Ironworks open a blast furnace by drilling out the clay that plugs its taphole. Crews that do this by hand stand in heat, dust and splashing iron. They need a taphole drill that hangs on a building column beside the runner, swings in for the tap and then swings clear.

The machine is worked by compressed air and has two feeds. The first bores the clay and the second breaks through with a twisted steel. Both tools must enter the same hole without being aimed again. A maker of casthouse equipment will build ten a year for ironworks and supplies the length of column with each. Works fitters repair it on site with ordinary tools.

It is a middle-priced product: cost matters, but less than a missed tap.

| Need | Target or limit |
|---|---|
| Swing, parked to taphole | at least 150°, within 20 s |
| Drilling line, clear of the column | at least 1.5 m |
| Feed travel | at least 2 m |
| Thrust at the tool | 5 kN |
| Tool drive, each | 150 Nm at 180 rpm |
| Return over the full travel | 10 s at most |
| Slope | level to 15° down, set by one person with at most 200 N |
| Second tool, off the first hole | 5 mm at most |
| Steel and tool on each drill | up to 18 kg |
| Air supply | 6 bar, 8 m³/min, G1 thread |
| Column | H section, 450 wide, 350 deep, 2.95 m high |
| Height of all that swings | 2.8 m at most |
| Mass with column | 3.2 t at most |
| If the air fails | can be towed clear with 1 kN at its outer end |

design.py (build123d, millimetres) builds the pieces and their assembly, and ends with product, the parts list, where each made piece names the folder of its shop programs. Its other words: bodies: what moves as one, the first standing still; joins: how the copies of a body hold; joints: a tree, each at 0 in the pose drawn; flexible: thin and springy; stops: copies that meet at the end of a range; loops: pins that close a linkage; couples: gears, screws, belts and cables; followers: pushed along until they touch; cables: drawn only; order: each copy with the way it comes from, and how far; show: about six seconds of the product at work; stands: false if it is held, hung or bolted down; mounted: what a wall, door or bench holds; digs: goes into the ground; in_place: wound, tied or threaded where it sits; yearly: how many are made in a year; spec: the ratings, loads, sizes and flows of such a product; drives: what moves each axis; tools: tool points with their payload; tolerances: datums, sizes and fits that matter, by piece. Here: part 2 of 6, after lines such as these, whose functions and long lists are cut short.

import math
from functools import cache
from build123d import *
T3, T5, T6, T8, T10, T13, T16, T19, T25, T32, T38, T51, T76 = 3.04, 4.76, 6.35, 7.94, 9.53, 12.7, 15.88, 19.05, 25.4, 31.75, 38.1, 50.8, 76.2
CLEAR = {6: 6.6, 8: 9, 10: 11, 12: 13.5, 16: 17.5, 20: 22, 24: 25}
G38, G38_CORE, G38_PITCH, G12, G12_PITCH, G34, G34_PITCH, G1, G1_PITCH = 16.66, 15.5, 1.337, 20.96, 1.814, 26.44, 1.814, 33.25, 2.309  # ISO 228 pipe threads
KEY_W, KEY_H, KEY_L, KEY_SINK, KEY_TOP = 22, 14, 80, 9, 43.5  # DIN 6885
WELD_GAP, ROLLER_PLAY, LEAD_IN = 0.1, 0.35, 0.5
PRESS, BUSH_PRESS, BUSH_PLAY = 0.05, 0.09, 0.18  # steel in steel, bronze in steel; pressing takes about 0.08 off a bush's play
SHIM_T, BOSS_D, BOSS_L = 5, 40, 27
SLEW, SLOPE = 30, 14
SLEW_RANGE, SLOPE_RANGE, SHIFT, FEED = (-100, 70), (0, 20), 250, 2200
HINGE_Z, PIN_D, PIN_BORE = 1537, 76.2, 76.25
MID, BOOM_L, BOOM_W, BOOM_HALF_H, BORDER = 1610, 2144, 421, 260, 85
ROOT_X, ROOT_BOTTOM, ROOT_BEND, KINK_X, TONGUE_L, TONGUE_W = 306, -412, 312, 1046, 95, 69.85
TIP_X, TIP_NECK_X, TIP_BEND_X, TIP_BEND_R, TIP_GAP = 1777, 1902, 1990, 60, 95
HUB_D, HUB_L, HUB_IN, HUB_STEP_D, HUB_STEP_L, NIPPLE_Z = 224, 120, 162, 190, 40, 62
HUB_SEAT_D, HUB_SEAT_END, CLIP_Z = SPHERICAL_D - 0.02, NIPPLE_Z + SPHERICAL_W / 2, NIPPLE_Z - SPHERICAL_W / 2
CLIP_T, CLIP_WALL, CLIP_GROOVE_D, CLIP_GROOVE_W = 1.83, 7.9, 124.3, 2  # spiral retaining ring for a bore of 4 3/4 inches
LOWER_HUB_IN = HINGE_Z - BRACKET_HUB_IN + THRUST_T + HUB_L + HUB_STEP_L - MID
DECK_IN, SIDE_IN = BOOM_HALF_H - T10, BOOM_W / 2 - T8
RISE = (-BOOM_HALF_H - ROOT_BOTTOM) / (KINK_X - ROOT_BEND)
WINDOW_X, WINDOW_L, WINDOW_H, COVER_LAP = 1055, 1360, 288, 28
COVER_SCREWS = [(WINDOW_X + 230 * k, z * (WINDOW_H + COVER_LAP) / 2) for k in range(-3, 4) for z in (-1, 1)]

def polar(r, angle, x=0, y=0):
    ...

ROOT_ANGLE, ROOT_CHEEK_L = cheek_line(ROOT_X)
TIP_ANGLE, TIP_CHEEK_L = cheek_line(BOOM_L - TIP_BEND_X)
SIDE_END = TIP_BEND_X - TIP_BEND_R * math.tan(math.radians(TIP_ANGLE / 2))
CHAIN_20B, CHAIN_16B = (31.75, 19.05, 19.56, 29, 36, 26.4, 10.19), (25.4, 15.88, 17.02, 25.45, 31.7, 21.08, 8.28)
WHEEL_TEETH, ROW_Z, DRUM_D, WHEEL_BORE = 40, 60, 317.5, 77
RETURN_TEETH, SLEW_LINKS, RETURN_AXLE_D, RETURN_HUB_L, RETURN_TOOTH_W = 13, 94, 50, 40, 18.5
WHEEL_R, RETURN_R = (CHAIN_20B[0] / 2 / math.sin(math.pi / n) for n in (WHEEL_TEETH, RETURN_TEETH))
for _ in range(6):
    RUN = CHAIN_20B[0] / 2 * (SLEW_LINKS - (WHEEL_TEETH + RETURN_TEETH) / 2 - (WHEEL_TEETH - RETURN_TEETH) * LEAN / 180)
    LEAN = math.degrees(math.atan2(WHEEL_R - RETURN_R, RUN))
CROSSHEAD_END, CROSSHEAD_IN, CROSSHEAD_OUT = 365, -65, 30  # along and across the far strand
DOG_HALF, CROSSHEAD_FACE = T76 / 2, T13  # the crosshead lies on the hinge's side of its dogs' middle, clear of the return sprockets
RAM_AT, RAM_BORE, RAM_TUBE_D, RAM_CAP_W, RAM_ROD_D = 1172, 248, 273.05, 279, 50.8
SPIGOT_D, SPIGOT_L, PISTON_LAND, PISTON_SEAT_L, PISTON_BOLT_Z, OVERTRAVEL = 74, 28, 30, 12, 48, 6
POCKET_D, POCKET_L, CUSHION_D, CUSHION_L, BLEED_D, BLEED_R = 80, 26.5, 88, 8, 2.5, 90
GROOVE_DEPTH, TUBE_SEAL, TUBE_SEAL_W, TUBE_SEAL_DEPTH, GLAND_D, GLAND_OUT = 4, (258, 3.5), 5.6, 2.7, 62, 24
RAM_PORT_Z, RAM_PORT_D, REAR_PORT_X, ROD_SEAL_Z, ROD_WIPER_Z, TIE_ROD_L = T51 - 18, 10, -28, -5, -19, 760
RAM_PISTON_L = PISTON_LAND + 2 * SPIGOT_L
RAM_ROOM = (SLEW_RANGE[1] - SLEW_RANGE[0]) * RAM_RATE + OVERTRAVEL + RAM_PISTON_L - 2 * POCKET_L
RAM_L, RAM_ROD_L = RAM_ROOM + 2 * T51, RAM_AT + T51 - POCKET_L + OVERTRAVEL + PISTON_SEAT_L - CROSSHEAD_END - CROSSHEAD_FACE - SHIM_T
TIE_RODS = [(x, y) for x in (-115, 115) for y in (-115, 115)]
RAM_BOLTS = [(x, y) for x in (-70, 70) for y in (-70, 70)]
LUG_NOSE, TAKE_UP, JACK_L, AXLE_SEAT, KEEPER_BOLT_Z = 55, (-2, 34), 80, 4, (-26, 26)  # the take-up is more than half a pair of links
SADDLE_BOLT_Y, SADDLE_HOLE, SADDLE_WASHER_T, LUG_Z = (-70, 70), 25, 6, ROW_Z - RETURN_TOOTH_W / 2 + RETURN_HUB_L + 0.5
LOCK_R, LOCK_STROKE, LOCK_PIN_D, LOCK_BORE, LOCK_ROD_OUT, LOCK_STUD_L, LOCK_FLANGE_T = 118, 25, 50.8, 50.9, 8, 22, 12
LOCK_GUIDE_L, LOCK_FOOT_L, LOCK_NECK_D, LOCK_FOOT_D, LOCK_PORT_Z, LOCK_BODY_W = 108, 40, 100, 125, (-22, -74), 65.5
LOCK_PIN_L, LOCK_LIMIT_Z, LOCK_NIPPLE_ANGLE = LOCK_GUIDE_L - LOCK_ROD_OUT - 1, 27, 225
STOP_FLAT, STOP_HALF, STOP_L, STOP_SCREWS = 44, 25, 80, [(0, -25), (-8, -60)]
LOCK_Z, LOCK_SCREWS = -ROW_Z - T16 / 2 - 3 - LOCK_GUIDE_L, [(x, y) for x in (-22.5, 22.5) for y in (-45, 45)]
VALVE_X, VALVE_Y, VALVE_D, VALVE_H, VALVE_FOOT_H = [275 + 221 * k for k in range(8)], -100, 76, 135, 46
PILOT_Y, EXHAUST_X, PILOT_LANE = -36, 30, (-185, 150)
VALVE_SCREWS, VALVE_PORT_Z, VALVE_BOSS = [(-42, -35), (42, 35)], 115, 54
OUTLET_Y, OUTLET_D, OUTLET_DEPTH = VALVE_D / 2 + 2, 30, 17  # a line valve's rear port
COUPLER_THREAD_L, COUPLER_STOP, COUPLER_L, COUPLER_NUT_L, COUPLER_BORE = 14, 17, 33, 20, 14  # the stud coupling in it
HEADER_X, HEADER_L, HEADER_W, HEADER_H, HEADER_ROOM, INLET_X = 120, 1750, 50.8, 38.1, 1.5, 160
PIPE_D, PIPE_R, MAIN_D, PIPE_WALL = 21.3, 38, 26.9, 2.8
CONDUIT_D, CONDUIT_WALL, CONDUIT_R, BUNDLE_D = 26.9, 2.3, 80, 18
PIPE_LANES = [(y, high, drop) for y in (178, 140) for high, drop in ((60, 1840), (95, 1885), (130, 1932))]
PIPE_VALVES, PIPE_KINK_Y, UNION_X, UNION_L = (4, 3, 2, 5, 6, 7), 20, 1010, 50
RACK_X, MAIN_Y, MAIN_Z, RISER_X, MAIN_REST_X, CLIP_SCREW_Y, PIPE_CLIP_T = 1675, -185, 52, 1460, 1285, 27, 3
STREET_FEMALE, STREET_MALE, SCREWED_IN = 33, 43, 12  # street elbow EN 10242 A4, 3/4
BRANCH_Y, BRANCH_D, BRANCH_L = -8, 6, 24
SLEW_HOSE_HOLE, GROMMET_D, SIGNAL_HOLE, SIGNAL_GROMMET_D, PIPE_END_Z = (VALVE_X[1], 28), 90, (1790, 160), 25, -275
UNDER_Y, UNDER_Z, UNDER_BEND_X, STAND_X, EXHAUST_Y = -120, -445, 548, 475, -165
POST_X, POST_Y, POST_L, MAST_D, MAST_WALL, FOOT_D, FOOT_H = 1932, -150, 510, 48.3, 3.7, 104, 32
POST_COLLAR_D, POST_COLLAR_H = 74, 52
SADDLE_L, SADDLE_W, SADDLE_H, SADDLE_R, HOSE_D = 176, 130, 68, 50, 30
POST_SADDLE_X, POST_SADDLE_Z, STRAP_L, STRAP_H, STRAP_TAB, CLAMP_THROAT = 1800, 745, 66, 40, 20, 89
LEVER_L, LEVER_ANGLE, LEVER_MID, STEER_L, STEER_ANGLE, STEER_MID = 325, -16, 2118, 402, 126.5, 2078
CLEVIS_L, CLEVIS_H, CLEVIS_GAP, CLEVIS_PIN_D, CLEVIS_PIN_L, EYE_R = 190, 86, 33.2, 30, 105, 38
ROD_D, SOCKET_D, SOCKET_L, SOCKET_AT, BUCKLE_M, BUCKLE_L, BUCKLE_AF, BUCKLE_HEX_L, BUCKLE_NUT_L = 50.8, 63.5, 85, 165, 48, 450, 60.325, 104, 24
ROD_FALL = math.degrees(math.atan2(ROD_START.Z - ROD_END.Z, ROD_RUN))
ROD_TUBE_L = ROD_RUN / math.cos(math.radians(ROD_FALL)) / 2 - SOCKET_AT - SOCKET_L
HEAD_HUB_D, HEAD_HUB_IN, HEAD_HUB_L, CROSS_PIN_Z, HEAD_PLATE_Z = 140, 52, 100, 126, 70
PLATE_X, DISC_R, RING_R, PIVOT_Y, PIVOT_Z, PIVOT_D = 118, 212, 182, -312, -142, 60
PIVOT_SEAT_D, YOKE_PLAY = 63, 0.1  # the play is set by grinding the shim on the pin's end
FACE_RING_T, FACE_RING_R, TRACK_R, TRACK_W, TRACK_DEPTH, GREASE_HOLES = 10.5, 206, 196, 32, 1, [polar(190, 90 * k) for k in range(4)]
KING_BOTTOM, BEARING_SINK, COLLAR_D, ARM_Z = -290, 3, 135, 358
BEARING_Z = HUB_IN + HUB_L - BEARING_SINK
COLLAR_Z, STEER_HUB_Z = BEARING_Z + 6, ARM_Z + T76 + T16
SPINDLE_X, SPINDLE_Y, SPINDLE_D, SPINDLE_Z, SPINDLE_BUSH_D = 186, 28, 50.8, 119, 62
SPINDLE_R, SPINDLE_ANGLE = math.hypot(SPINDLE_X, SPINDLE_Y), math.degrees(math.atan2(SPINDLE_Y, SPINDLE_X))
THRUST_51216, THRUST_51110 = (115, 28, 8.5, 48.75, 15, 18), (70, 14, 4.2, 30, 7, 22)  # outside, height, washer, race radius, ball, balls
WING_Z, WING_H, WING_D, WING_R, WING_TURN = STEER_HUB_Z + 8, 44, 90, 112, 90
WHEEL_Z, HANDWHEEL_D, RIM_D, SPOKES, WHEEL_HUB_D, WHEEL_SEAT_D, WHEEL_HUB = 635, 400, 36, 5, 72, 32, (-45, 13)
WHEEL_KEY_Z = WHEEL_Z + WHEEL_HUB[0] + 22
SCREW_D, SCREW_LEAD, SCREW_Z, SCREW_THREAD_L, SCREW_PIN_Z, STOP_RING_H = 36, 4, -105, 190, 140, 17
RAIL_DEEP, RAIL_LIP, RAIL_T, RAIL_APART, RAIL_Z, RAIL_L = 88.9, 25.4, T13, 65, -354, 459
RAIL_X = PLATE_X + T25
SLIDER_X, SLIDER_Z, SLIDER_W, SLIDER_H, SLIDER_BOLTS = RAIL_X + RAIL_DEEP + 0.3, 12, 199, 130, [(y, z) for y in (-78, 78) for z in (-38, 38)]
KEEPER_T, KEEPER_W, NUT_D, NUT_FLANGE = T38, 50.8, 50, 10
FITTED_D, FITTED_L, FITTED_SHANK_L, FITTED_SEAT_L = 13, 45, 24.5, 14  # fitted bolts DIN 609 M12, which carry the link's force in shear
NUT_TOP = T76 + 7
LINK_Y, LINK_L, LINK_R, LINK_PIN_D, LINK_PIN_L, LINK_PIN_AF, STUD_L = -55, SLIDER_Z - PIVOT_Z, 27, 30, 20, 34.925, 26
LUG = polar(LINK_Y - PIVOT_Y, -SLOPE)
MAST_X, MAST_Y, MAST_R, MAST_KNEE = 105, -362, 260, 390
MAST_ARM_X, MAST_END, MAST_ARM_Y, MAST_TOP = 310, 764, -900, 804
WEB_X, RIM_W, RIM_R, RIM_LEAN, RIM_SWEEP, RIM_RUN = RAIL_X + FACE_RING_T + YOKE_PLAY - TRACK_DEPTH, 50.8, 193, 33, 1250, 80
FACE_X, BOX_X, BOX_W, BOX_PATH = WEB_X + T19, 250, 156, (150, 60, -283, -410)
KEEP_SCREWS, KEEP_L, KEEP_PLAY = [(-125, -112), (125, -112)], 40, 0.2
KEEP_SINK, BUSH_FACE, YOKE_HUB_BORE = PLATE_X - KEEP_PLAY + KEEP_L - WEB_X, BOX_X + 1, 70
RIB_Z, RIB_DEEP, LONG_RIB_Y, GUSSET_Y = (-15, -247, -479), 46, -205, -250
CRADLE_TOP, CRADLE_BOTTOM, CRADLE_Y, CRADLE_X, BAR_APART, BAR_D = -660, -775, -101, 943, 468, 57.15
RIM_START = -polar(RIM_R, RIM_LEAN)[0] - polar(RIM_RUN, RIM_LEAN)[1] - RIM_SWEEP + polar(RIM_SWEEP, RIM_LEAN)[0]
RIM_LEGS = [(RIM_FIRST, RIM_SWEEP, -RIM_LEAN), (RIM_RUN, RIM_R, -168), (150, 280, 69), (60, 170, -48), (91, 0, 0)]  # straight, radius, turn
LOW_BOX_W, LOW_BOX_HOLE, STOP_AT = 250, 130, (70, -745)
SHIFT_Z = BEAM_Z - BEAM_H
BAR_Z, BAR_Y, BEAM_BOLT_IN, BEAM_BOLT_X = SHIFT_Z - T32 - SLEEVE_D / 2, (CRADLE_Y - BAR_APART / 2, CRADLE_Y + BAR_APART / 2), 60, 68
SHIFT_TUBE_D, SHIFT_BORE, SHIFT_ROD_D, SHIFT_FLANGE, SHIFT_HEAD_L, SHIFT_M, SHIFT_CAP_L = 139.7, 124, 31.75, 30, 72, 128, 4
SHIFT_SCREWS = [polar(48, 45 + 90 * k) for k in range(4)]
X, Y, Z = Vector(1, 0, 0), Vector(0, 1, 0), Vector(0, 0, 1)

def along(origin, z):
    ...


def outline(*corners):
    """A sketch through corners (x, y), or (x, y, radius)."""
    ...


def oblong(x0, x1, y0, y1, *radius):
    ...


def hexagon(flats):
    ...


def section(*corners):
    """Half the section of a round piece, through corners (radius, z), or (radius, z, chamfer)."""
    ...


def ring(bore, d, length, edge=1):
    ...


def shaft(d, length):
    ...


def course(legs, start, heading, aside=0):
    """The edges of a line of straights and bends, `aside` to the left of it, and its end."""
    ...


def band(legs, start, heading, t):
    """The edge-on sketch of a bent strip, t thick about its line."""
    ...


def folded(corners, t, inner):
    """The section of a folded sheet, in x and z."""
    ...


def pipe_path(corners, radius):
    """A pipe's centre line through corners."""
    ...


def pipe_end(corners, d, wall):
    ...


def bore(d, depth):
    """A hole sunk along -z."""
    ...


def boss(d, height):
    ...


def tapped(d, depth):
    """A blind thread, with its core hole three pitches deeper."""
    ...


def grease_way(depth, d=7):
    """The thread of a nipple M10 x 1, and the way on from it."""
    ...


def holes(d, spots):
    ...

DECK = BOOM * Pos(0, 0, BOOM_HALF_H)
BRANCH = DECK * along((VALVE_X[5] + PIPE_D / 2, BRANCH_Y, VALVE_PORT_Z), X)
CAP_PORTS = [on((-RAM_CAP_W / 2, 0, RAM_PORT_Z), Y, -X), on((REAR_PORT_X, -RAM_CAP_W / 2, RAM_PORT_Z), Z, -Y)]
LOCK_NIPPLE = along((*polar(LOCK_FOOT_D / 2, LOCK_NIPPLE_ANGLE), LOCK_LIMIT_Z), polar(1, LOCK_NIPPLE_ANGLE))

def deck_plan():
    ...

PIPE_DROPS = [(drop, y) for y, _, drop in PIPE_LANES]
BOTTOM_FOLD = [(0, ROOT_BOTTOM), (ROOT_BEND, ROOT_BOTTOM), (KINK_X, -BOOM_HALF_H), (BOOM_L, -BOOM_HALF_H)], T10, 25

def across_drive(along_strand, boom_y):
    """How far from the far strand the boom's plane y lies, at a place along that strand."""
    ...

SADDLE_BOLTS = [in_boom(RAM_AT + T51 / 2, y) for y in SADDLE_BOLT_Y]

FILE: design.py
@cache
def make_bottom_deck():
    with BuildPart() as p:
        extrude(folded(*BOTTOM_FOLD), BOOM_W / 2, both=True)
        extrude(deck_plan(), ROOT_BOTTOM, mode=Mode.INTERSECT)
        holes(HUB_D + 2 * WELD_GAP, [(0, 0), (BOOM_L, 0)])
        holes(SADDLE_HOLE, SADDLE_BOLTS)
        holes(SIGNAL_GROMMET_D, [SIGNAL_HOLE])
        holes(21.5, PIPE_DROPS)
        with BuildSketch():  # the two pipes under the boom come in on the slant
            for (x, y, _), d, length in ((UNDER_PIPE[-1], CONDUIT_D, 100), (EXHAUST_PIPE[-1], PIPE_D, 88)):
                with Locations((x + 17 - length / 2, y)):
                    SlotOverall(length, d + 2 * WELD_GAP)
        extrude(amount=ROOT_BOTTOM, mode=Mode.SUBTRACT)
    return p.part


def side_plate(window):
    floor, toe = ROOT_BOTTOM + T10, T10 * math.tan(math.atan(RISE) / 2)
    with BuildPart() as p:
        extrude(outline((ROOT_X, floor + 2), (ROOT_BEND - toe + 2 / RISE, floor + 2), (KINK_X - toe, -DECK_IN), (SIDE_END, -DECK_IN), (SIDE_END, DECK_IN), (ROOT_X, DECK_IN)), T8)
        if window:
            extrude(oblong(WINDOW_X - WINDOW_L / 2, WINDOW_X + WINDOW_L / 2, -WINDOW_H / 2, WINDOW_H / 2, 25), T8, mode=Mode.SUBTRACT)
            holes(8, COVER_SCREWS)
    return p.part


@cache
def make_near_side():
    return side_plate(False)


@cache
def make_far_side():
    return side_plate(True)


@cache
def make_access_cover():
    half_l, half_h = WINDOW_L / 2 + COVER_LAP, WINDOW_H / 2 + COVER_LAP
    with BuildPart() as p:
        extrude(oblong(WINDOW_X - half_l, WINDOW_X + half_l, -half_h, half_h, 12), T5)
        holes(CLEAR[8], COVER_SCREWS)
    return p.part


@cache
def make_top_border():
    with BuildPart() as p:
        extrude(oblong(ROOT_X, TIP_X, BOOM_HALF_H - BORDER, BOOM_HALF_H), T10)
    return p.part


@cache
def make_bottom_border():
    low = [(ROOT_X, ROOT_BOTTOM), (KINK_X, -BOOM_HALF_H), (TIP_X, -BOOM_HALF_H)]
    with BuildPart() as p:
        extrude(outline(*low, (TIP_X, BORDER - BOOM_HALF_H), (KINK_X - 20, BORDER - BOOM_HALF_H), (ROOT_X, ROOT_BOTTOM + BORDER)), T10)
    return p.part


def root_cheek(outer, hub_end, mouth):
    with BuildPart() as p:
        extrude(outline((0, outer), (ROOT_CHEEK_L, outer), (ROOT_CHEEK_L, hub_end), (95, mouth), (0, mouth)), T10)
    return p.part


@cache
def make_upper_root_cheek():
    return root_cheek(BOOM_HALF_H, HUB_IN + 12, ROW_Z + 25)


@cache
def make_lower_root_cheek():
    return root_cheek(ROOT_BOTTOM, LOWER_HUB_IN - 3, -ROW_Z - 28)


@cache
def make_root_tongue():  # it closes the near side between the chains
    mitre = T10 / 2 * math.tan(math.radians(ROOT_ANGLE))
    with BuildPart() as p:
        extrude(Plane.XZ * outline((-T10 / 2, -mitre), (T10 / 2, mitre), (T10 / 2, TONGUE_L), (-T10 / 2, TONGUE_L)), TONGUE_W / 2, both=True)
    return p.part


TIP_FOLD = [(TIP_X, 0), (TIP_BEND_X, 0), polar(TIP_CHEEK_L, -TIP_ANGLE, TIP_BEND_X)], T10, TIP_BEND_R


def tip_cheek(hand):
    bent = Plane((TIP_BEND_X, 0, 0), x_dir=(polar(1, TIP_ANGLE)[0], 0, -polar(1, TIP_ANGLE)[1]), z_dir=(polar(1, TIP_ANGLE)[1], 0, polar(1, TIP_ANGLE)[0]))
    with BuildPart() as p:
        extrude(Pos(0, hand * TIP_GAP, 0) * folded(*TIP_FOLD), BOOM_HALF_H - TIP_GAP, dir=(0, hand, 0))
        extrude(outline((TIP_X, hand * TIP_GAP), (TIP_NECK_X, hand * TIP_GAP), (TIP_X, hand * (BOOM_HALF_H - BORDER))), T10, mode=Mode.SUBTRACT)
        extrude(bent * outline((35, hand * TIP_GAP), (TIP_CHEEK_L, hand * TIP_GAP), (TIP_CHEEK_L, hand * (HUB_IN + 6))), 2 * T10, both=True, mode=Mode.SUBTRACT)
    return p.part


@cache
def make_right_tip_cheek():
    return tip_cheek(1)


@cache
def make_left_tip_cheek():
    return tip_cheek(-1)


@cache
def make_tip_strap():
    with BuildPart() as p:
        extrude(oblong(TIP_NECK_X, SIDE_END, -TIP_GAP, TIP_GAP), T10)
    return p.part


def boom_hub(*outer_end):
    seat, groove, clip = HUB_SEAT_D / 2, CLIP_GROOVE_D / 2, CLIP_Z - CLIP_GROOVE_W
    with BuildPart() as p:
        revolve(section((seat, 0, 1), (HUB_D / 2, 0, 4), (HUB_D / 2, HUB_L, 6), *outer_end, (41, HUB_SEAT_END + 9), (50, HUB_SEAT_END + 9), (50, HUB_SEAT_END), (seat, HUB_SEAT_END),
                        (seat, CLIP_Z), (groove, CLIP_Z), (groove, clip), (seat, clip)), Axis.Z)
        with Locations(along((HUB_D / 2, 0, NIPPLE_Z), X)):
            grease_way(HUB_D / 2)
    return p.part


@cache
def make_root_hub():
    return boom_hub((HUB_STEP_D / 2, HUB_L), (HUB_STEP_D / 2, HUB_L + HUB_STEP_L, 2), (41, HUB_L + HUB_STEP_L, 1))


@cache
def make_tip_hub():
    return boom_hub((57.55, HUB_L), (57.55, HUB_L - BEARING_SINK), (41, HUB_L - BEARING_SINK))  # seat of bearing 51216


@cache
def make_root_diaphragm():
    notch, strand, floor = HEADER_W / 2 + HEADER_ROOM, WHEEL_R - 38, ROOT_BOTTOM + T10 + 3
    with BuildPart() as p:
        extrude(oblong(-SIDE_IN, SIDE_IN, floor, DECK_IN), T19)
        extrude(oblong(VALVE_Y - notch, VALVE_Y + notch, DECK_IN - HEADER_H - HEADER_ROOM, DECK_IN), T19, mode=Mode.SUBTRACT)
        with BuildSketch():
            with GridLocations(2 * strand, 2 * ROW_Z, 2, 2):
                RectangleRounded(46, 54, 8)
            with Locations((0, -265)):
                Circle(95)
            with Locations((0, floor)):
                Circle(20)  # it drains the box
            with Locations((PILOT_LANE[0] + 15, PILOT_LANE[1])):
                Circle(15)
        extrude(amount=T19, mode=Mode.SUBTRACT)
    return p.part


@cache
def make_tip_diaphragm():
    far, near = across_drive(RAM_AT + RAM_L, SIDE_IN), across_drive(RAM_AT + RAM_L + T19, -SIDE_IN)
    with BuildPart() as p:
        extrude(oblong(near, far, -DECK_IN, DECK_IN), T19)
        holes(CLEAR[16], RAM_BOLTS)
    return p.part


@cache
def make_ram_saddle():  # the ram's rear bolts place it; shims and wide holes let its front end stay where it stands
    top = -RAM_CAP_W / 2 - SHIM_T
    with BuildPart() as p:
        extrude(outline((-140, -DECK_IN), (140, -DECK_IN), (105, top), (-105, top)), T51)
        holes(SADDLE_HOLE, [along((y, -DECK_IN, T51 / 2), Y) for y in SADDLE_BOLT_Y])
    return p.part



CAP_GROOVE = RAM_BORE - 1.2, RAM_TUBE_D + 0.4
SEAL_GROOVE = [TUBE_SEAL[0] + 2 * TUBE_SEAL[1] - 2 * w for w in (TUBE_SEAL_W, 0)]  # the ring lies against the outer wall, where the air presses it


def ram_cap_plan():
    return oblong(-RAM_CAP_W / 2, RAM_CAP_W / 2, -RAM_CAP_W / 2, RAM_CAP_W / 2, 12)


def ram_cap(front):
    port = CAP_PORTS[0 if front else 1]
    bleed = (port * Pos(0, 0, BLEED_R - RAM_CAP_W / 2)).position
    with BuildPart() as p:  # the tube stands on the floor of the groove, metal to metal, with an O-ring under its end
        extrude(ram_cap_plan(), T51)
        for (inner, outer), depth in ((CAP_GROOVE, GROOVE_DEPTH), (SEAL_GROOVE, GROOVE_DEPTH + TUBE_SEAL_DEPTH)):
            with BuildSketch(Plane.XY.offset(T51)):
                Circle(outer / 2)
                Circle(inner / 2, mode=Mode.SUBTRACT)
            extrude(amount=-depth, mode=Mode.SUBTRACT)
        with Locations((0, 0, T51)):
            bore(POCKET_D, POCKET_L)
            bore(CUSHION_D, CUSHION_L)
        with Locations(port):
            bore(G38, 12)
            bore(G38_CORE, RAM_CAP_W / 2)
        with Locations((bleed.X, bleed.Y, T51)):  # once the spigot shuts the pocket, the air leaves only through this bleed, and brakes the boom
            bore(BLEED_D, T51 - RAM_PORT_Z)
        with Locations(along((0, RAM_CAP_W / 2 * (1 if front else -1), 22), Y if front else -Y)):  # for a lifting eye
            tapped(16, 28)
        holes(CLEAR[16] if front else 16, TIE_RODS)
        if front:
            Hole(GLAND_D / 2)
            with Locations(*[along((y, -RAM_CAP_W / 2, T51 / 2), -Y) for y in SADDLE_BOLT_Y]):
                tapped(16, 30)
        else:
            with Locations(*[along((x, y, 0), -Z) for x, y in RAM_BOLTS]):
                tapped(16, 26)
    return p.part


@cache
def make_ram_front_cap():
    return ram_cap(True)


@cache
def make_ram_rear_cap():
    return ram_cap(False)


@cache
def make_ram_tube():
    r, inner, length = RAM_TUBE_D / 2, RAM_BORE / 2, RAM_ROOM + 2 * GROOVE_DEPTH
    with BuildPart() as p:  # both mouths lead the piston's seal in
        revolve(section((inner + 1.5, 0), (r, 0), (r, length), (inner + 1.5, length), (inner, length - 5), (inner, 5)), Axis.Z)
    return p.part


@cache
def make_ram_piston():
    r, root, half, spigot, hole = RAM_BORE / 2 - 0.1, RAM_BORE / 2 - 5.9, RAM_PISTON_L / 2, SPIGOT_D / 2, CLEAR[24] / 2
    back, seat, seal = RAM_PISTON_L - SPIGOT_L, RAM_ROD_D / 2 + 0.02, PISTON_SEAT_L + 2.4
    with BuildPart() as p:  # a socket centres it on the rod; it stops on its spigots, so that the air reaches its whole face
        revolve(section((hole, seal), (18, seal), (18, PISTON_SEAT_L), (seat, PISTON_SEAT_L), (seat, 0, 1), (spigot, 0, 2), (spigot, SPIGOT_L), (r, SPIGOT_L, 1),
                        (r, half - 4), (root, half - 4), (root, half + 4), (r, half + 4), (r, back, 1),
                        (spigot, back), (spigot, RAM_PISTON_L, 2), (28, RAM_PISTON_L, 1), (28, PISTON_BOLT_Z), (hole, PISTON_BOLT_Z)), Axis.Z)
    return p.part


@cache
def make_setting_shim():  # made to suit on assembly, 2 to 8 thick
    with BuildPart() as p:
        revolve(ring(CLEAR[24], 50, SHIM_T, 0.5), Axis.Z)
    return p.part


def tapped_bar(d, length, m, depth):
    with BuildPart() as p:
        revolve(shaft(d, length), Axis.Z)
        with Locations(along((0, 0, 0), -Z), (0, 0, length)):
            tapped(m, depth)
    return p.part


@cache
def make_ram_rod():
    return tapped_bar(RAM_ROD_D, RAM_ROD_L, 24, 40)


@cache
def make_ram_gland():
    inner, outer, groove, end = (RAM_ROD_D + BUSH_PLAY) / 2, (GLAND_D + BUSH_PRESS) / 2, 28.8, T51 - POCKET_L - 0.5
    grooves = [c for z in (ROD_SEAL_Z - 2.5, ROD_WIPER_Z) for c in ((inner, z + 5), (groove, z + 5), (groove, z), (inner, z))]
    with BuildPart() as p:
        revolve(section((inner, -GLAND_OUT, 1), (42, -GLAND_OUT, 1), (42, 0), (outer, 0), (outer, end, 1), (inner, end, 1), *grooves), Axis.Z)
    return p.part


def lug_plan():
    return outline((-LUG_NOSE, -48, 24), (TAKE_UP[1] + 12, -48, 24), (RAM_AT - RUN - 35, -28), (RAM_AT - RUN, -28), (RAM_AT - RUN, 80), (-LUG_NOSE, 48, 24))


def lug_slot(stock=0):
    return Pos(sum(TAKE_UP) / 2, 0) * SlotCenterToCenter(TAKE_UP[1] - TAKE_UP[0], RETURN_AXLE_D - 2 * stock, mode=Mode.PRIVATE).face()


@cache
def make_return_lug():
    slot = lug_slot()
    with BuildPart() as p:  # a jack bolt pushes the axle along the slot, which tightens the chains
        extrude(lug_plan(), T25)
        extrude(slot, T25, mode=Mode.SUBTRACT)
        with Locations(along((-LUG_NOSE, 0, T25 / 2), -X)):
            bore(16, LUG_NOSE)
    return p.part


AXLE_SEATS = (T25 / 2, 2 * LUG_Z + 1.5 * T25)


@cache
def make_return_axle():
    r, grip = RETURN_AXLE_D / 2 - 0.02, 2 * (LUG_Z + T25) - 0.5
    with BuildPart() as p:
        revolve(section((0, -6), (31, -6, 1), (31, 0), (r, 0), (r, grip, 1), (0, grip)), Axis.Z)
        with Locations((0, 0, grip)):
            tapped(24, 40)
        with Locations(*[along((-RETURN_AXLE_D / 2, 0, z), -X) for z in AXLE_SEATS]):
            bore(CLEAR[16], AXLE_SEAT)
    return p.part


@cache
def make_return_spacer():
    with BuildPart() as p:
        revolve(ring(RETURN_AXLE_D + 0.3, 62, 2 * ROW_Z - RETURN_TOOTH_W - 0.2, 0.5), Axis.Z)
    return p.part


@cache
def make_crosshead():
    seat, waist, step = ROW_Z - T16 / 2, 38, -18
    upper = [(CROSSHEAD_IN, seat), (step, seat), (step, waist), (CROSSHEAD_OUT, waist)]
    with BuildPart() as p:
        extrude(outline(*upper, *[(y, -z) for y, z in upper[::-1]]), DOG_HALF + CROSSHEAD_FACE)
        Hole(CLEAR[24] / 2)
        with Locations(*[along((CROSSHEAD_OUT, z, DOG_HALF), X) for z in KEEPER_BOLT_Z]):
            tapped(10, 16)
    return p.part


@cache
def make_slew_keeper():  # it holds both chains in the teeth of their dogs
    shoe, back, inner, end = CHAIN_20B[5] / 2 + 1, CROSSHEAD_OUT + 12, ROW_Z - 20, ROW_Z + 20
    upper = [(CROSSHEAD_OUT, inner), (shoe, inner), (shoe, end), (back, end, 8)]
    with BuildPart() as p:
        extrude(outline(*upper, *[(c[0], -c[1], *c[2:]) for c in upper[::-1]]), T38)
        holes(CLEAR[10], [along((back, z, T38 / 2), X) for z in KEEPER_BOLT_Z])
    return p.part


def chain_dog(chain, back, thick):
    pitch, roller = chain[:2]
    with BuildPart() as p:
        extrude(oblong(-1.2 * pitch, 1.2 * pitch, back, 0.35 * roller), thick)
        with BuildSketch():
            with Locations(*[(pitch * k, pitch / 2) for k in (-1.5, -0.5, 0.5, 1.5)]):
                SlotCenterToCenter(pitch, roller + 2 * ROLLER_PLAY, rotation=90)
        extrude(amount=thick, mode=Mode.SUBTRACT)
    return p.part


@cache
def make_slew_dog():
    with BuildPart() as p:
        add(chain_dog(CHAIN_20B, CROSSHEAD_IN, T16))
        extrude(outline((DOG_HALF, -7), (CROSSHEAD_FACE, -42), (CROSSHEAD_FACE, CROSSHEAD_IN), (DOG_HALF, CROSSHEAD_IN)), T16, mode=Mode.SUBTRACT)  # room for the return sprocket
    return p.part


@cache
def make_lock_shelf():
    nose = LOCK_FOOT_D / 2 + 10
    far = [(ROOT_X, BOOM_W / 2), polar(90, 180 + ROOT_ANGLE, ROOT_X, BOOM_W / 2), (LOCK_R - nose, 50, 40)]
    with BuildPart() as p:
        extrude(outline(*far, *[(c[0], -c[1], *c[2:]) for c in far[::-1]]), T51)
        holes(LOCK_NECK_D + 2 * WELD_GAP, [(LOCK_R, 0)])
    return p.part


@cache
def make_lock_guide():
    r, neck, foot = LOCK_BORE / 2, LOCK_NECK_D / 2, LOCK_FOOT_D / 2
    with BuildPart() as p:
        revolve(section((r, 0, 1), (foot, 0, 1), (foot, LOCK_FOOT_L, 1), (neck, LOCK_FOOT_L), (neck, LOCK_GUIDE_L, 1), (r, LOCK_GUIDE_L, 1)), Axis.Z)
        with Locations(*[along((x, y, 0), -Z) for x, y in LOCK_SCREWS]):
            tapped(8, 16)
        with Locations(along((foot, 0, 5), X)):  # it vents the room under the pin
            bore(6, foot)
        with Locations(along((foot, 0, LOCK_LIMIT_Z), X)):
            bore(12, foot)
        with Locations(LOCK_NIPPLE):
            grease_way(foot)
        extrude(Pos(0, 0, LOCK_GUIDE_L) * oblong(-neck, neck, -neck, -STOP_FLAT), -T16, mode=Mode.SUBTRACT)  # it meets the slew stop
    return p.part


@cache
def make_lock_pin():
    r = LOCK_PIN_D / 2
    with BuildPart() as p:  # its tapered nose finds the seat, and the ramp at its foot presses the limit valve unless the pin is up; it comes out downward
        revolve(section((0, 0), (r - 4, 0), (r, 7), (r, LOCK_PIN_L - 5), (r - 2, LOCK_PIN_L), (0, LOCK_PIN_L)), Axis.Z)
        with Locations(along((0, 0, 0), -Z)):  # M12 x 1.25, for the rod of a cylinder ISO 21287
            bore(12, LOCK_STUD_L + 3)
            bore(10.8, LOCK_STUD_L + 8)
        with Locations(*[along((x, 0, 0), -Z) for x in (-15, 15)]):  # for a pin spanner
            bore(5, 6)
    return p.part


# ---- Air lines and hose supports ----

@cache
def make_air_header():  # a closed tube
    w, h = HEADER_W / 2, HEADER_H / 2
    with BuildPart() as p:
        extrude(oblong(-w, w, -h, h, T5 + 2), HEADER_L)
        extrude(oblong(T5 - w, w - T5, T5 - h, h - T5, 2), HEADER_L, mode=Mode.SUBTRACT)
        for d, places in ((18, VALVE_X), (25, [INLET_X])):
            with Locations(*[along((0, h, x - HEADER_X), Y) for x in places]):
                bore(d, T5)
    return p.part


@cache
def make_header_end():
    with BuildPart() as p:
        extrude(oblong(-HEADER_W / 2, HEADER_W / 2, -HEADER_H / 2, HEADER_H / 2, T5 + 2), T5)
    return p.part


@cache
def make_inlet_socket():
    with BuildPart() as p:
        revolve(section((G1 / 2, 0), (25, 0, 0.5), (25, 24, 1), (G1 / 2, 24)), Axis.Z)  # ISO 228 G1
    return p.part


def valve_pipe_corners(k):
    """From the coupling behind a line valve, along its lane and down through the boom; heights from the deck."""
    x, (y, high, drop) = VALVE_X[PIPE_VALVES[k]], PIPE_LANES[k]
    return [(x, VALVE_Y + OUTLET_Y + COUPLER_STOP, VALVE_PORT_Z), (x, PIPE_KINK_Y, VALVE_PORT_Z), (x, y, high), (drop, y, high), (drop, y, PIPE_END_Z - BOOM_HALF_H)]


UNION_LANE = PIPE_LANES[1][:2]
FEED_BEND, FEED_PIPE = [*valve_pipe_corners(1)[:3], (UNION_X - 2, *UNION_LANE)], [(UNION_X + 2, *UNION_LANE), *valve_pipe_corners(1)[3:]]
MAIN_L = RISER_X - VALVE_X[0] - 2 * (STREET_FEMALE - SCREWED_IN)
UNDER_END_Z = -249  # both pipes end in the floor of the boom
UNDER_PIPE = [(125, 130, UNDER_Z), (125, UNDER_Y, UNDER_Z), (UNDER_BEND_X, UNDER_Y, UNDER_Z), (1160, UNDER_Y, UNDER_END_Z)]
EXHAUST_PIPE = [(750, EXHAUST_Y, -405), (1175, EXHAUST_Y, UNDER_END_Z)]
MAST = [(MAST_X, MAST_Y, HEAD_PLATE_Z + T19), (MAST_X, MAST_Y, MAST_KNEE), (MAST_ARM_X, MAST_ARM_Y, MAST_TOP), (MAST_END, MAST_ARM_Y, MAST_TOP)]

def pipe(corners, d, wall, radius):
    with BuildPart() as p:
        sweep(pipe_end(corners, d, wall), pipe_path(corners, radius))
    return p.part


@cache
def make_valve_pipe(k):
    return pipe(valve_pipe_corners(k), PIPE_D, PIPE_WALL, PIPE_R)


@cache
def make_inner_feed_bend():
    return pipe(FEED_BEND, PIPE_D, PIPE_WALL, PIPE_R)


@cache
def make_inner_feed_pipe():
    return pipe(FEED_PIPE, PIPE_D, PIPE_WALL, PIPE_R)


@cache
def make_shift_in_pipe():
    with BuildPart() as p:
        add(make_valve_pipe(3))
        with Locations(DECK.inverse() * BRANCH):  # the diverter's pilot air leaves here
            bore(BRANCH_D, PIPE_D / 2)
    return p.part


@cache
def make_drill_air_pipe():
    r, inner, end, cut = MAIN_D / 2, MAIN_D / 2 - PIPE_WALL, G34 / 2, SCREWED_IN + 5
    with BuildPart() as p:  # ISO 228 G3/4 at both ends
        revolve(section((inner, 0), (end, 0), (end, cut), (r, cut), (r, MAIN_L - cut), (end, MAIN_L - cut), (end, MAIN_L), (inner, MAIN_L)), Axis.Z)
    return p.part


@cache
def make_pilot_conduit():
    return pipe(UNDER_PIPE, CONDUIT_D, CONDUIT_WALL, CONDUIT_R)


@cache
def make_exhaust_pipe():
    with BuildPart() as p:
        boss(PIPE_D, round(math.dist(*EXHAUST_PIPE)))
        Hole(PIPE_D / 2 - MAST_WALL)
    return p.part


@cache
def make_hose_mast():
    return pipe(MAST, MAST_D, MAST_WALL, MAST_R)


@cache
def make_pipe_post():
    with BuildPart() as p:
        extrude(oblong(-T32 / 2, T32 / 2, -T32 / 2, T32 / 2), 160)
    return p.part


MAIN_REST_H = MAIN_Z - MAIN_D / 2


@cache
def make_pipe_rest():
    with BuildPart() as p:
        extrude(oblong(-13, 37, 0, MAIN_REST_H), T32)
        with Locations(along((CLIP_SCREW_Y, MAIN_REST_H, T32 / 2), Y)):
            tapped(6, 16)
    return p.part


@cache
def make_pipe_hanger():
    top = [(x, ROOT_BOTTOM + (STAND_X + x - ROOT_BEND) * RISE) for x in (56, 0)]
    foot = UNDER_Z + CONDUIT_D / 2
    with BuildPart() as p:
        extrude(outline((0, foot), (20, foot), (20, foot + 30, 6), (36, foot + 30, 6), (36, foot), (56, foot), *top), T13)
    return p.part


@cache
def make_mast_foot():
    r, inner, seam = FOOT_D / 2, MAST_D / 2 + 0.2, FOOT_H / 2
    with BuildPart() as p:
        revolve(section((inner, 0, 1), (r, 0, 1), (r, seam - 1), (r - 1, seam - 1), (r - 1, seam + 1), (r, seam + 1), (r, FOOT_H, 4), (inner, FOOT_H, 1)), Axis.Z)
    return p.part


@cache
def make_post_foot():
    r, inner, collar = FOOT_D / 2, MAST_D / 2 + 0.2, POST_COLLAR_D / 2
    with BuildPart() as p:
        revolve(section((inner, 0, 1), (r, 0, 1), (r, T16, 4), (collar, T16), (collar, POST_COLLAR_H, 1), (inner, POST_COLLAR_H, 1)), Axis.Z)
    return p.part


@cache
def make_hose_post():
    with BuildPart() as p:
        boss(MAST_D, POST_L)
        Hole(MAST_D / 2 - MAST_WALL)
    return p.part


POST_ARM_L = POST_X - MAST_D / 2 - POST_SADDLE_X - SADDLE_L / 2


@cache
def make_post_arm():
    with BuildPart() as p:
        extrude(outline((0, 0), (POST_ARM_L, -22), (POST_ARM_L, 24), (0, 24)), T13)
    return p.part


def arch(length, high):
    return [(T5 - length / 2, 0), (T5 - length / 2, high - T5), (length / 2 - T5, high - T5), (length / 2 - T5, 0)]


SADDLE_FOLD, STRAP_FOLD = (arch(SADDLE_L, SADDLE_H), T5, SADDLE_R), ([(x, z - T5) for x, z in arch(SADDLE_W - 4, STRAP_H + T5)], T5, 6)


@cache
def make_hose_saddle():
    with BuildPart() as p:
        extrude(folded(*SADDLE_FOLD), SADDLE_W / 2, both=True)
        with BuildSketch(Plane.XY.offset(SADDLE_H)):
            with GridLocations(0, SADDLE_W, 1, 2):
                Rectangle(STRAP_TAB + 0.6, 2 * (T5 + 2.3))
        extrude(amount=-T5, mode=Mode.SUBTRACT)
    return p.part


@cache
def make_saddle_cheek():
    a, b, c, d = SADDLE_FOLD[0]
    with BuildPart() as p:
        extrude(outline(a, (*b, SADDLE_R), (*c, SADDLE_R), d), T5)
    return p.part


@cache
def make_hose_strap():  # its tabs stand in the saddle's notches, and the screw clamp holds it down
    with BuildPart() as p:
        extrude(folded(*STRAP_FOLD), STRAP_L / 2, both=True)
        with BuildSketch():
            Rectangle(SADDLE_W, STRAP_L)
            Rectangle(SADDLE_W, STRAP_TAB, mode=Mode.SUBTRACT)
        extrude(amount=-T5, mode=Mode.SUBTRACT)
    return p.part


# ---- Guide rod ----

def clevis_fork(tip=T76 / 2):
    upper = [(CLEVIS_L, CLEVIS_H / 2, 16), (-tip, CLEVIS_H / 2), (-tip, CLEVIS_GAP / 2), (CLEVIS_L - 30, CLEVIS_GAP / 2, 8)]
    return outline(*upper, *[(c[0], -c[1], *c[2:]) for c in upper[::-1]])


def clevis_plan():
    return outline((-T76 / 2, -T76 / 2, EYE_R - 2), (CLEVIS_L, -T76 / 2), (CLEVIS_L, T76 / 2), (-T76 / 2, T76 / 2, EYE_R - 2))


@cache
def make_clevis():
    with BuildPart() as p:
        extrude(clevis_fork(), T76)
        extrude(Pos(0, 0, T76 / 2) * (Plane.XZ * clevis_plan()), CLEVIS_H / 2, both=True, mode=Mode.INTERSECT)
        holes(CLEVIS_PIN_D, [along((0, 0, T76 / 2), Y)])
    return p.part


@cache
def make_guide_rod_tube():
    with BuildPart() as p:
        boss(ROD_D, ROD_TUBE_L + 5)
        Hole(ROD_D / 2 - T6)
        split(bisect_by=Plane((0, 0, ROD_TUBE_L), z_dir=(-polar(1, ROD_FALL)[1], 0, polar(1, ROD_FALL)[0])), keep=Keep.BOTTOM)
    return p.part


@cache
def make_rod_socket():
    with BuildPart() as p:
        revolve(section((BUCKLE_M / 2, 0), (SOCKET_D / 2, 0, 1), (SOCKET_D / 2, SOCKET_L, 3), (20, SOCKET_L), (20, SOCKET_L - 8), (BUCKLE_M / 2 + 0.3, SOCKET_L - 8),
                        (BUCKLE_M / 2 + 0.3, SOCKET_L - 13), (BUCKLE_M / 2, SOCKET_L - 13)), Axis.Z)
    return p.part


@cache
def make_turnbuckle():  # M48 x 2, right-handed toward the head and left-handed toward the hinge
    r, hex_end, end = BUCKLE_M / 2, BUCKLE_HEX_L / 2, BUCKLE_L / 2
    half = [(35, hex_end - 4), (28.5, hex_end), (28.5, 105, 1), (r - 1.6, 105), (r - 1.6, 110), (r, 110), (r, end, 2), (0, end)]
    with BuildPart() as p:
        extrude(hexagon(BUCKLE_AF), end, both=True)
        revolve(section(*half, *[(c[0], -c[1], *c[2:]) for c in half[::-1]]), Axis.Z, mode=Mode.INTERSECT)
    return p.part


# ---- Head ----

@cache
def make_head_hub():
    with BuildPart() as p:
        revolve(ring(PIN_BORE, HEAD_HUB_D, HEAD_HUB_L), Axis.Z)
        holes(20, [along((0, 0, CROSS_PIN_Z - HEAD_HUB_IN), X)])
    return p.part


@cache
def make_head_top_plate():
    with BuildPart() as p:
        extrude(outline((-95, 95, 90), (-95, -50, 90), (102, -268, 30), (MAST_X - 66, MAST_Y + 35, 40), (MAST_X - 66, MAST_Y - 64, 50), (MAST_X + 64, MAST_Y - 64, 50), (252, -160, 20), (252, -83, 8), (RAIL_X, -83), (RAIL_X, 95)), T19)
        Hole(HEAD_HUB_D / 2 + WELD_GAP)
    return p.part


@cache
def make_head_low_plate():
    with BuildPart() as p:
        extrude(outline((-95, 95, 90), (-95, -50, 90), (PLATE_X - 12, -260), (PLATE_X, -260), (PLATE_X, 95)), T19)
        Hole(HEAD_HUB_D / 2 + WELD_GAP)
    return p.part


@cache
def make_head_rib():
    r = HEAD_HUB_D / 2
    with BuildPart() as p:
        extrude(outline((r, 0), (275, 0), (275, 8), (200, 46), (r, 46)), T13)
    return p.part


@cache
def make_turntable_plate():
    back, low = 95, -430
    with BuildPart() as p:
        with BuildSketch():
            Circle(DISC_R)
            add(outline((0, 0), (0, DISC_R), (back - PIVOT_Y, DISC_R), (back - PIVOT_Y, low - PIVOT_Z), (-40 - PIVOT_Y, low - PIVOT_Z), polar(DISC_R, -70)))
            for y, z in KEEP_SCREWS:
                r, a = math.hypot(y, z), math.degrees(math.atan2(z, y))
                SlotArc(Edge.make_circle(r, start_angle=a + SLOPE_RANGE[0], end_angle=a + SLOPE_RANGE[1]), 20.4, mode=Mode.SUBTRACT)
        extrude(amount=T25)
        Hole(PIVOT_SEAT_D / 2)
        with Locations(*[along((*at, 0), -Z) for at in GREASE_HOLES]):
            grease_way(T25, CLEAR[6])
    return p.part


@cache
def make_face_ring():  # its edge stays 6 under the top plate, so that a cutter gets all round it
    with BuildPart() as p:
        boss(2 * FACE_RING_R, FACE_RING_T)
        Hole(RING_R)
        holes(CLEAR[6], GREASE_HOLES)
    return p.part


@cache
def make_pivot_pin():
    seat, journal, end = (PIVOT_SEAT_D + PRESS) / 2, (PIVOT_D - BUSH_PLAY) / 2, BUSH_FACE + YOKE_PLAY - SHIM_T - PLATE_X
    with BuildPart() as p:
        revolve(section((0, -14), (42, -14, 2), (42, 0), (seat, 0), (seat, T25, 0.8), (journal, T25), (journal, end, 1.5), (0, end)), Axis.Z)
        with Locations((0, 0, end)):
            tapped(24, 40)
        with Locations(along((0, 0, -14), -Z)):  # it greases the bush
            bore(10, 9)
            bore(9, 14)
            bore(8.5, 81)
        with Locations(along((journal, 0, 62), X)):
            bore(5, journal)
    return p.part


@cache
def make_end_washer():
    with BuildPart() as p:
        revolve(ring(CLEAR[24], 75, 8), Axis.Z)
    return p.part


@cache
def make_guide_rail():
    with BuildPart() as p:
        extrude(outline((0, 0), (RAIL_DEEP, 0), (RAIL_DEEP, RAIL_T), (RAIL_T, RAIL_T), (RAIL_T, RAIL_LIP), (0, RAIL_LIP)), RAIL_L)
    return p.part


@cache
def make_rail_foot():
    with BuildPart() as p:
        extrude(outline((0, -68), (104, -68, 6), (104, 66, 6), (0, 66)), T19)
    return p.part


@cache
def make_foot_gusset():
    with BuildPart() as p:
        extrude(outline((0, 0), (0, -56), (10, -56), (102, -6), (102, 0)), T13)
    return p.part


@cache
def make_bearing_collar():
    high, deep = ARM_Z - COLLAR_Z, BEARING_Z + 28 - COLLAR_Z
    with BuildPart() as p:
        revolve(section((59, 0), (COLLAR_D / 2, 0, 1), (COLLAR_D / 2, high, 2), (PIN_BORE / 2, high, 1), (PIN_BORE / 2, deep), (57.55, deep), (57.55, deep - 8), (59, deep - 9.5)), Axis.Z)  # seat of bearing 51216
    return p.part


def arm_plan(extra):
    near, far = 74 + extra, 52 + extra
    return Rot(0, 0, SPINDLE_ANGLE - STEER_ANGLE) * outline((-near, -near, near - 10), (SPINDLE_R + far, -far, far - 2), (SPINDLE_R + far, far, far - 2), (-near, near, near - 10))


@cache
def make_spindle_arm():
    with BuildPart() as p:
        extrude(arm_plan(0), T76)
        Hole(PIN_BORE / 2)
        holes(SPINDLE_BUSH_D, [polar(SPINDLE_R, SPINDLE_ANGLE - STEER_ANGLE)])
        extrude(oblong(0, KEY_TOP, -KEY_W / 2, KEY_W / 2), T76, mode=Mode.SUBTRACT)
    return p.part


@cache
def make_arm_plate():
    with BuildPart() as p:
        extrude(arm_plan(16), T16)
        Hole(KEY_TOP + 4)
        holes(THRUST_51110[0] + 1, [polar(SPINDLE_R, SPINDLE_ANGLE - STEER_ANGLE)])  # round the bearing 51110
    return p.part


@cache
def make_spindle_bush():
    inner, outer, top = (SPINDLE_D + BUSH_PLAY) / 2, (SPINDLE_BUSH_D + BUSH_PRESS) / 2, WING_Z - THRUST_51110[1] - ARM_Z
    with BuildPart() as p:
        revolve(section((inner, 0, 1), (outer, 0, 1), (outer, T76), (34.5, T76), (34.5, top, 0.5), (inner, top, 0.5)), Axis.Z)
    return p.part


STOP_RING_Z = ARM_Z - 0.04 - STOP_RING_H  # the wing nut draws it up against the arm
SPINDLE_THREAD = (WING_Z - 4 - SPINDLE_Z, WING_Z + WING_H + 2 - SPINDLE_Z)


@cache
def make_spindle():
    (low, high), seat, top = SPINDLE_THREAD, WHEEL_Z + WHEEL_HUB[0] - SPINDLE_Z, WHEEL_Z + WHEEL_HUB[1] - 1 - SPINDLE_Z
    r = WHEEL_SEAT_D / 2 - 0.01
    with BuildPart() as p:
        revolve(section((0, 0), (SPINDLE_D / 2, 0, 3), (SPINDLE_D / 2, low - 5), (22.4, low - 5), (22.4, low), (24, low), (24, high, 1.5), (22, high), (22, seat), (r, seat), (r, top, 1), (0, top)), Axis.Z)
        with Locations(along((0, 0, 0), -Z)):
            bore(25, 48)
        with Locations((0, 0, top)):
            tapped(12, 24)
        holes(10, [along((0, 0, z - SPINDLE_Z), X) for z in (SCREW_PIN_Z, STOP_RING_Z + STOP_RING_H / 2)])
        with BuildSketch(Plane.YZ.offset(WHEEL_SEAT_D / 2 - 5)):
            with Locations((0, WHEEL_KEY_Z - SPINDLE_Z)):
                SlotOverall(32, 10, rotation=90)  # DIN 6885
        extrude(amount=5, mode=Mode.SUBTRACT)
    return p.part


@cache
def make_stop_ring():
    with BuildPart() as p:
        revolve(ring(SPINDLE_D + 0.1, 75, STOP_RING_H), Axis.Z)
        holes(10, [along((0, 0, STOP_RING_H / 2), X)])
    return p.part


@cache
def make_wing_nut():
    with BuildPart() as p:
        revolve(section((24, 0), (WING_D / 2, 0, 2), (WING_D / 2, WING_H, 2), (24, WING_H)), Axis.Z)
    return p.part


@cache
def make_wing():  # short enough to pass the lever's hub
    with BuildPart() as p:
        revolve(section((0, 0), (15, 0), (17, WING_R - WING_D / 2, 4), (0, WING_R - WING_D / 2)), Axis.Z)
    return p.part


@cache
def make_slope_screw():  # M36
    r, shoulder = SCREW_D / 2, SPINDLE_Z - SCREW_Z
    with BuildPart() as p:
        revolve(section((0, 0), (r, 0, 3), (r, SCREW_THREAD_L), (14, SCREW_THREAD_L), (14, shoulder), (12.48, shoulder), (12.48, shoulder + 42, 1), (0, shoulder + 42)), Axis.Z)
        holes(10, [along((0, 0, SCREW_PIN_Z - SCREW_Z), X)])
    return p.part


@cache
def make_slope_nut():
    outer, groove = (NUT_D + BUSH_PRESS) / 2, T76 + 2.15
    with BuildPart() as p:  # grooved for a circlip DIN 471 50 x 2
        revolve(section((SCREW_D / 2, -NUT_FLANGE), (31, -NUT_FLANGE, 1), (31, 0), (outer, 0), (outer, T76), (23.5, T76), (23.5, groove), (outer, groove), (outer, NUT_TOP, 1), (SCREW_D / 2, NUT_TOP)), Axis.Z)
    return p.part


def handwheel_body(stock=0):
    """The casting, with `stock` on both faces of its hub."""
    low, high, r = WHEEL_HUB[0] - stock, WHEEL_HUB[1] + stock, WHEEL_HUB_D / 2
    with BuildPart() as p:
        Torus((HANDWHEEL_D - RIM_D) / 2, RIM_D / 2)
        revolve(section((0, low), (r + low * 0.05, low), (r, 0), (r - high * 0.05, high), (0, high)), Axis.Z)
        with PolarLocations(HANDWHEEL_D / 4, SPOKES, 18):
            Cone(12, 10, HANDWHEEL_D / 2 - RIM_D, rotation=(0, 90, 0))
        fillet(p.edges().filter_by(GeomType.BSPLINE), 3)
    return p.part


@cache
def make_handwheel():
    with BuildPart() as p:
        add(handwheel_body())
        Hole(WHEEL_SEAT_D / 2)
        extrude(oblong(0, WHEEL_SEAT_D / 2 + 3.3, -5, 5), -WHEEL_HUB[0], both=True, mode=Mode.SUBTRACT)  # DIN 6885
    return p.part


@cache
def make_shaft_end_disc():
    with BuildPart() as p:
        revolve(ring(CLEAR[12], 46, 5, 0.5), Axis.Z)
    return p.part


@cache
def make_slider_plate():
    with BuildPart() as p:
        extrude(oblong(-SLIDER_W / 2, SLIDER_W / 2, -SLIDER_H / 2, SLIDER_H / 2, 2), T13)
        holes(FITTED_D, SLIDER_BOLTS)
    return p.part


@cache
def make_nut_carrier():
    half = RAIL_APART / 2 - 0.5
    with BuildPart() as p:
        extrude(outline((-34, -half, 8), (SLIDER_X - SPINDLE_X, -half), (SLIDER_X - SPINDLE_X, half), (-34, half, 8)), T76)
        Hole(NUT_D / 2)
    return p.part


KEEPER_IN, KEEPER_LIP, KEEPER_STEP = SLIDER_W / 2 - KEEPER_W, RAIL_APART / 2 + RAIL_LIP + 0.3, RAIL_T + 0.6


@cache
def make_slider_keeper():
    with BuildPart() as p:
        extrude(oblong(KEEPER_IN, SLIDER_W / 2, -SLIDER_H / 2, SLIDER_H / 2), -KEEPER_T)
        extrude(oblong(KEEPER_IN, KEEPER_LIP, -SLIDER_H / 2, SLIDER_H / 2), -KEEPER_STEP, mode=Mode.SUBTRACT)
        with Locations(*[spot for spot in SLIDER_BOLTS if spot[0] > 0]):
            CounterBoreHole(12 / 2, FITTED_D / 2, FITTED_SEAT_L)
        holes(20, [(SPINDLE_Y - LINK_Y, 0)])
    return p.part


@cache
def make_slope_link():
    with BuildPart() as p:
        with BuildSketch():
            SlotCenterToCenter(LINK_L, 2 * LINK_R)
        extrude(amount=T16)
        holes(LINK_PIN_D, [(-LINK_L / 2, 0), (LINK_L / 2, 0)])
    return p.part


@cache
def make_link_pin():
    r, top = LINK_PIN_D / 2 - 0.05, LINK_PIN_L + 10
    with BuildPart() as p:
        extrude(hexagon(LINK_PIN_AF), 2 * top, both=True)
        revolve(section((0, -STUD_L), (10, -STUD_L, 1.5), (10, -4), (8.2, -4), (8.2, 0), (r, 0, 0.5), (r, LINK_PIN_L), (20.2, LINK_PIN_L), (20.2, top, 2), (0, top)), Axis.Z, mode=Mode.INTERSECT)
    return p.part


@cache
def make_threaded_boss():
    with BuildPart() as p:
        revolve(section((10, 0), (BOSS_D / 2, 0, 0.5), (BOSS_D / 2, BOSS_L, 0.5), (10, BOSS_L)), Axis.Z)
    return p.part


# ---- Yoke and cradle ----

def rim_inside(z):
    """Where the front and the rear of the rim's inner face lie at height z."""
    inner = Wire(course(RIM_LEGS, (RIM_START, CRADLE_TOP), 90, -T10 / 2)[0])
    found = sorted(v.X for e in inner.edges() for v in e.find_intersection_points(Axis((0, z, 0), X)))
    return found[0], found[-1]


@cache
def make_yoke_rim():
    with BuildPart() as p:
        extrude(band(RIM_LEGS, (RIM_START, CRADLE_TOP), 90, T10), RIM_W, dir=Z)
    return p.part


@cache
def make_yoke_web():
    edges, end = course(RIM_LEGS, (RIM_START, CRADLE_TOP), 90, T13 / 2)
    start = edges[0] @ 0
    foot = Wire.make_polygon([end, (end.X, CRADLE_BOTTOM - 2), (start.X, CRADLE_BOTTOM - 2), start], close=False)
    face = Face(Wire([*edges, *foot.edges()]))
    with BuildPart() as p:
        extrude(face, T19, dir=Z)
        extrude(Rot(0, 0, -SLOPE) * outline((100, -75), (LINK_Y - PIVOT_Y + 10, -36, 10), (LINK_Y - PIVOT_Y + 10, 36, 10), (100, 75)), T19)  # lever for the link
        with BuildSketch():  # the track that runs on the face ring
            Circle(TRACK_R + TRACK_W / 2)
            Circle(TRACK_R - TRACK_W / 2, mode=Mode.SUBTRACT)
        extrude(amount=TRACK_DEPTH, mode=Mode.SUBTRACT)
        Hole(YOKE_HUB_BORE / 2 + 2)
        holes(BOSS_D + 2 * WELD_GAP, [LUG])
        holes(16, [STOP_AT, *KEEP_SCREWS])
        with Locations(*[along((*at, 0), -Z) for at in KEEP_SCREWS]):
            bore(20, KEEP_SINK)
        holes(CLEAR[24], [(y, BAR_Z) for y in BAR_Y])
        holes(SHIFT_ROD_D + 6, [(CRADLE_Y, SHIFT_Z)])
        holes(CLEAR[12], [(CRADLE_Y + y, SHIFT_Z + z) for y, z in SHIFT_SCREWS])
    return p.part


BOX_DEEP = BOX_X - T8 - FACE_X
BOX_FOLD = [(-BOX_PATH[0], 0), (-BOX_PATH[1], BOX_DEEP), (-BOX_PATH[2], BOX_DEEP), (-BOX_PATH[3], 0)], T8, 18
LOW_BOX_FOLD = [(T6 - LOW_BOX_W / 2, 0), (T6 - LOW_BOX_W / 2, RIM_W - T6), (LOW_BOX_W / 2 - T6, RIM_W - T6), (LOW_BOX_W / 2 - T6, 0)], T6, 14
LOW_BOX_MID = (RIB_Z[2] - T10 / 2 + CRADLE_BOTTOM + T6) / 2


@cache
def make_yoke_box_cap():
    with BuildPart() as p:
        extrude(folded(*BOX_FOLD), BOX_W / 2, both=True)
        Hole(44)
        holes(45, [(170, 0)])
    return p.part


@cache
def make_yoke_box_side():
    a, b, c, d = BOX_FOLD[0]
    with BuildPart() as p:
        extrude(outline(a, (*b, BOX_FOLD[2]), (*c, BOX_FOLD[2]), d), T8)
    return p.part


@cache
def make_yoke_hub():
    with BuildPart() as p:
        revolve(ring(YOKE_HUB_BORE, 100, BOX_DEEP), Axis.Z)
    return p.part


@cache
def make_yoke_bush():  # the end washer runs on its flange
    inner, outer, end = PIVOT_D / 2, (YOKE_HUB_BORE + BUSH_PRESS) / 2, BUSH_FACE - FACE_X
    with BuildPart() as p:
        revolve(section((inner, 0, 1), (outer, 0, 1), (outer, BOX_DEEP), (40, BOX_DEEP), (40, end, 1), (inner, end, 1)), Axis.Z)
    return p.part


@cache
def make_yoke_low_box():
    with BuildPart() as p:
        extrude(folded(*LOW_BOX_FOLD), LOW_BOX_MID - CRADLE_BOTTOM - T6, both=True)
        holes(LOW_BOX_HOLE, [(0, SHIFT_Z - LOW_BOX_MID)])
    return p.part
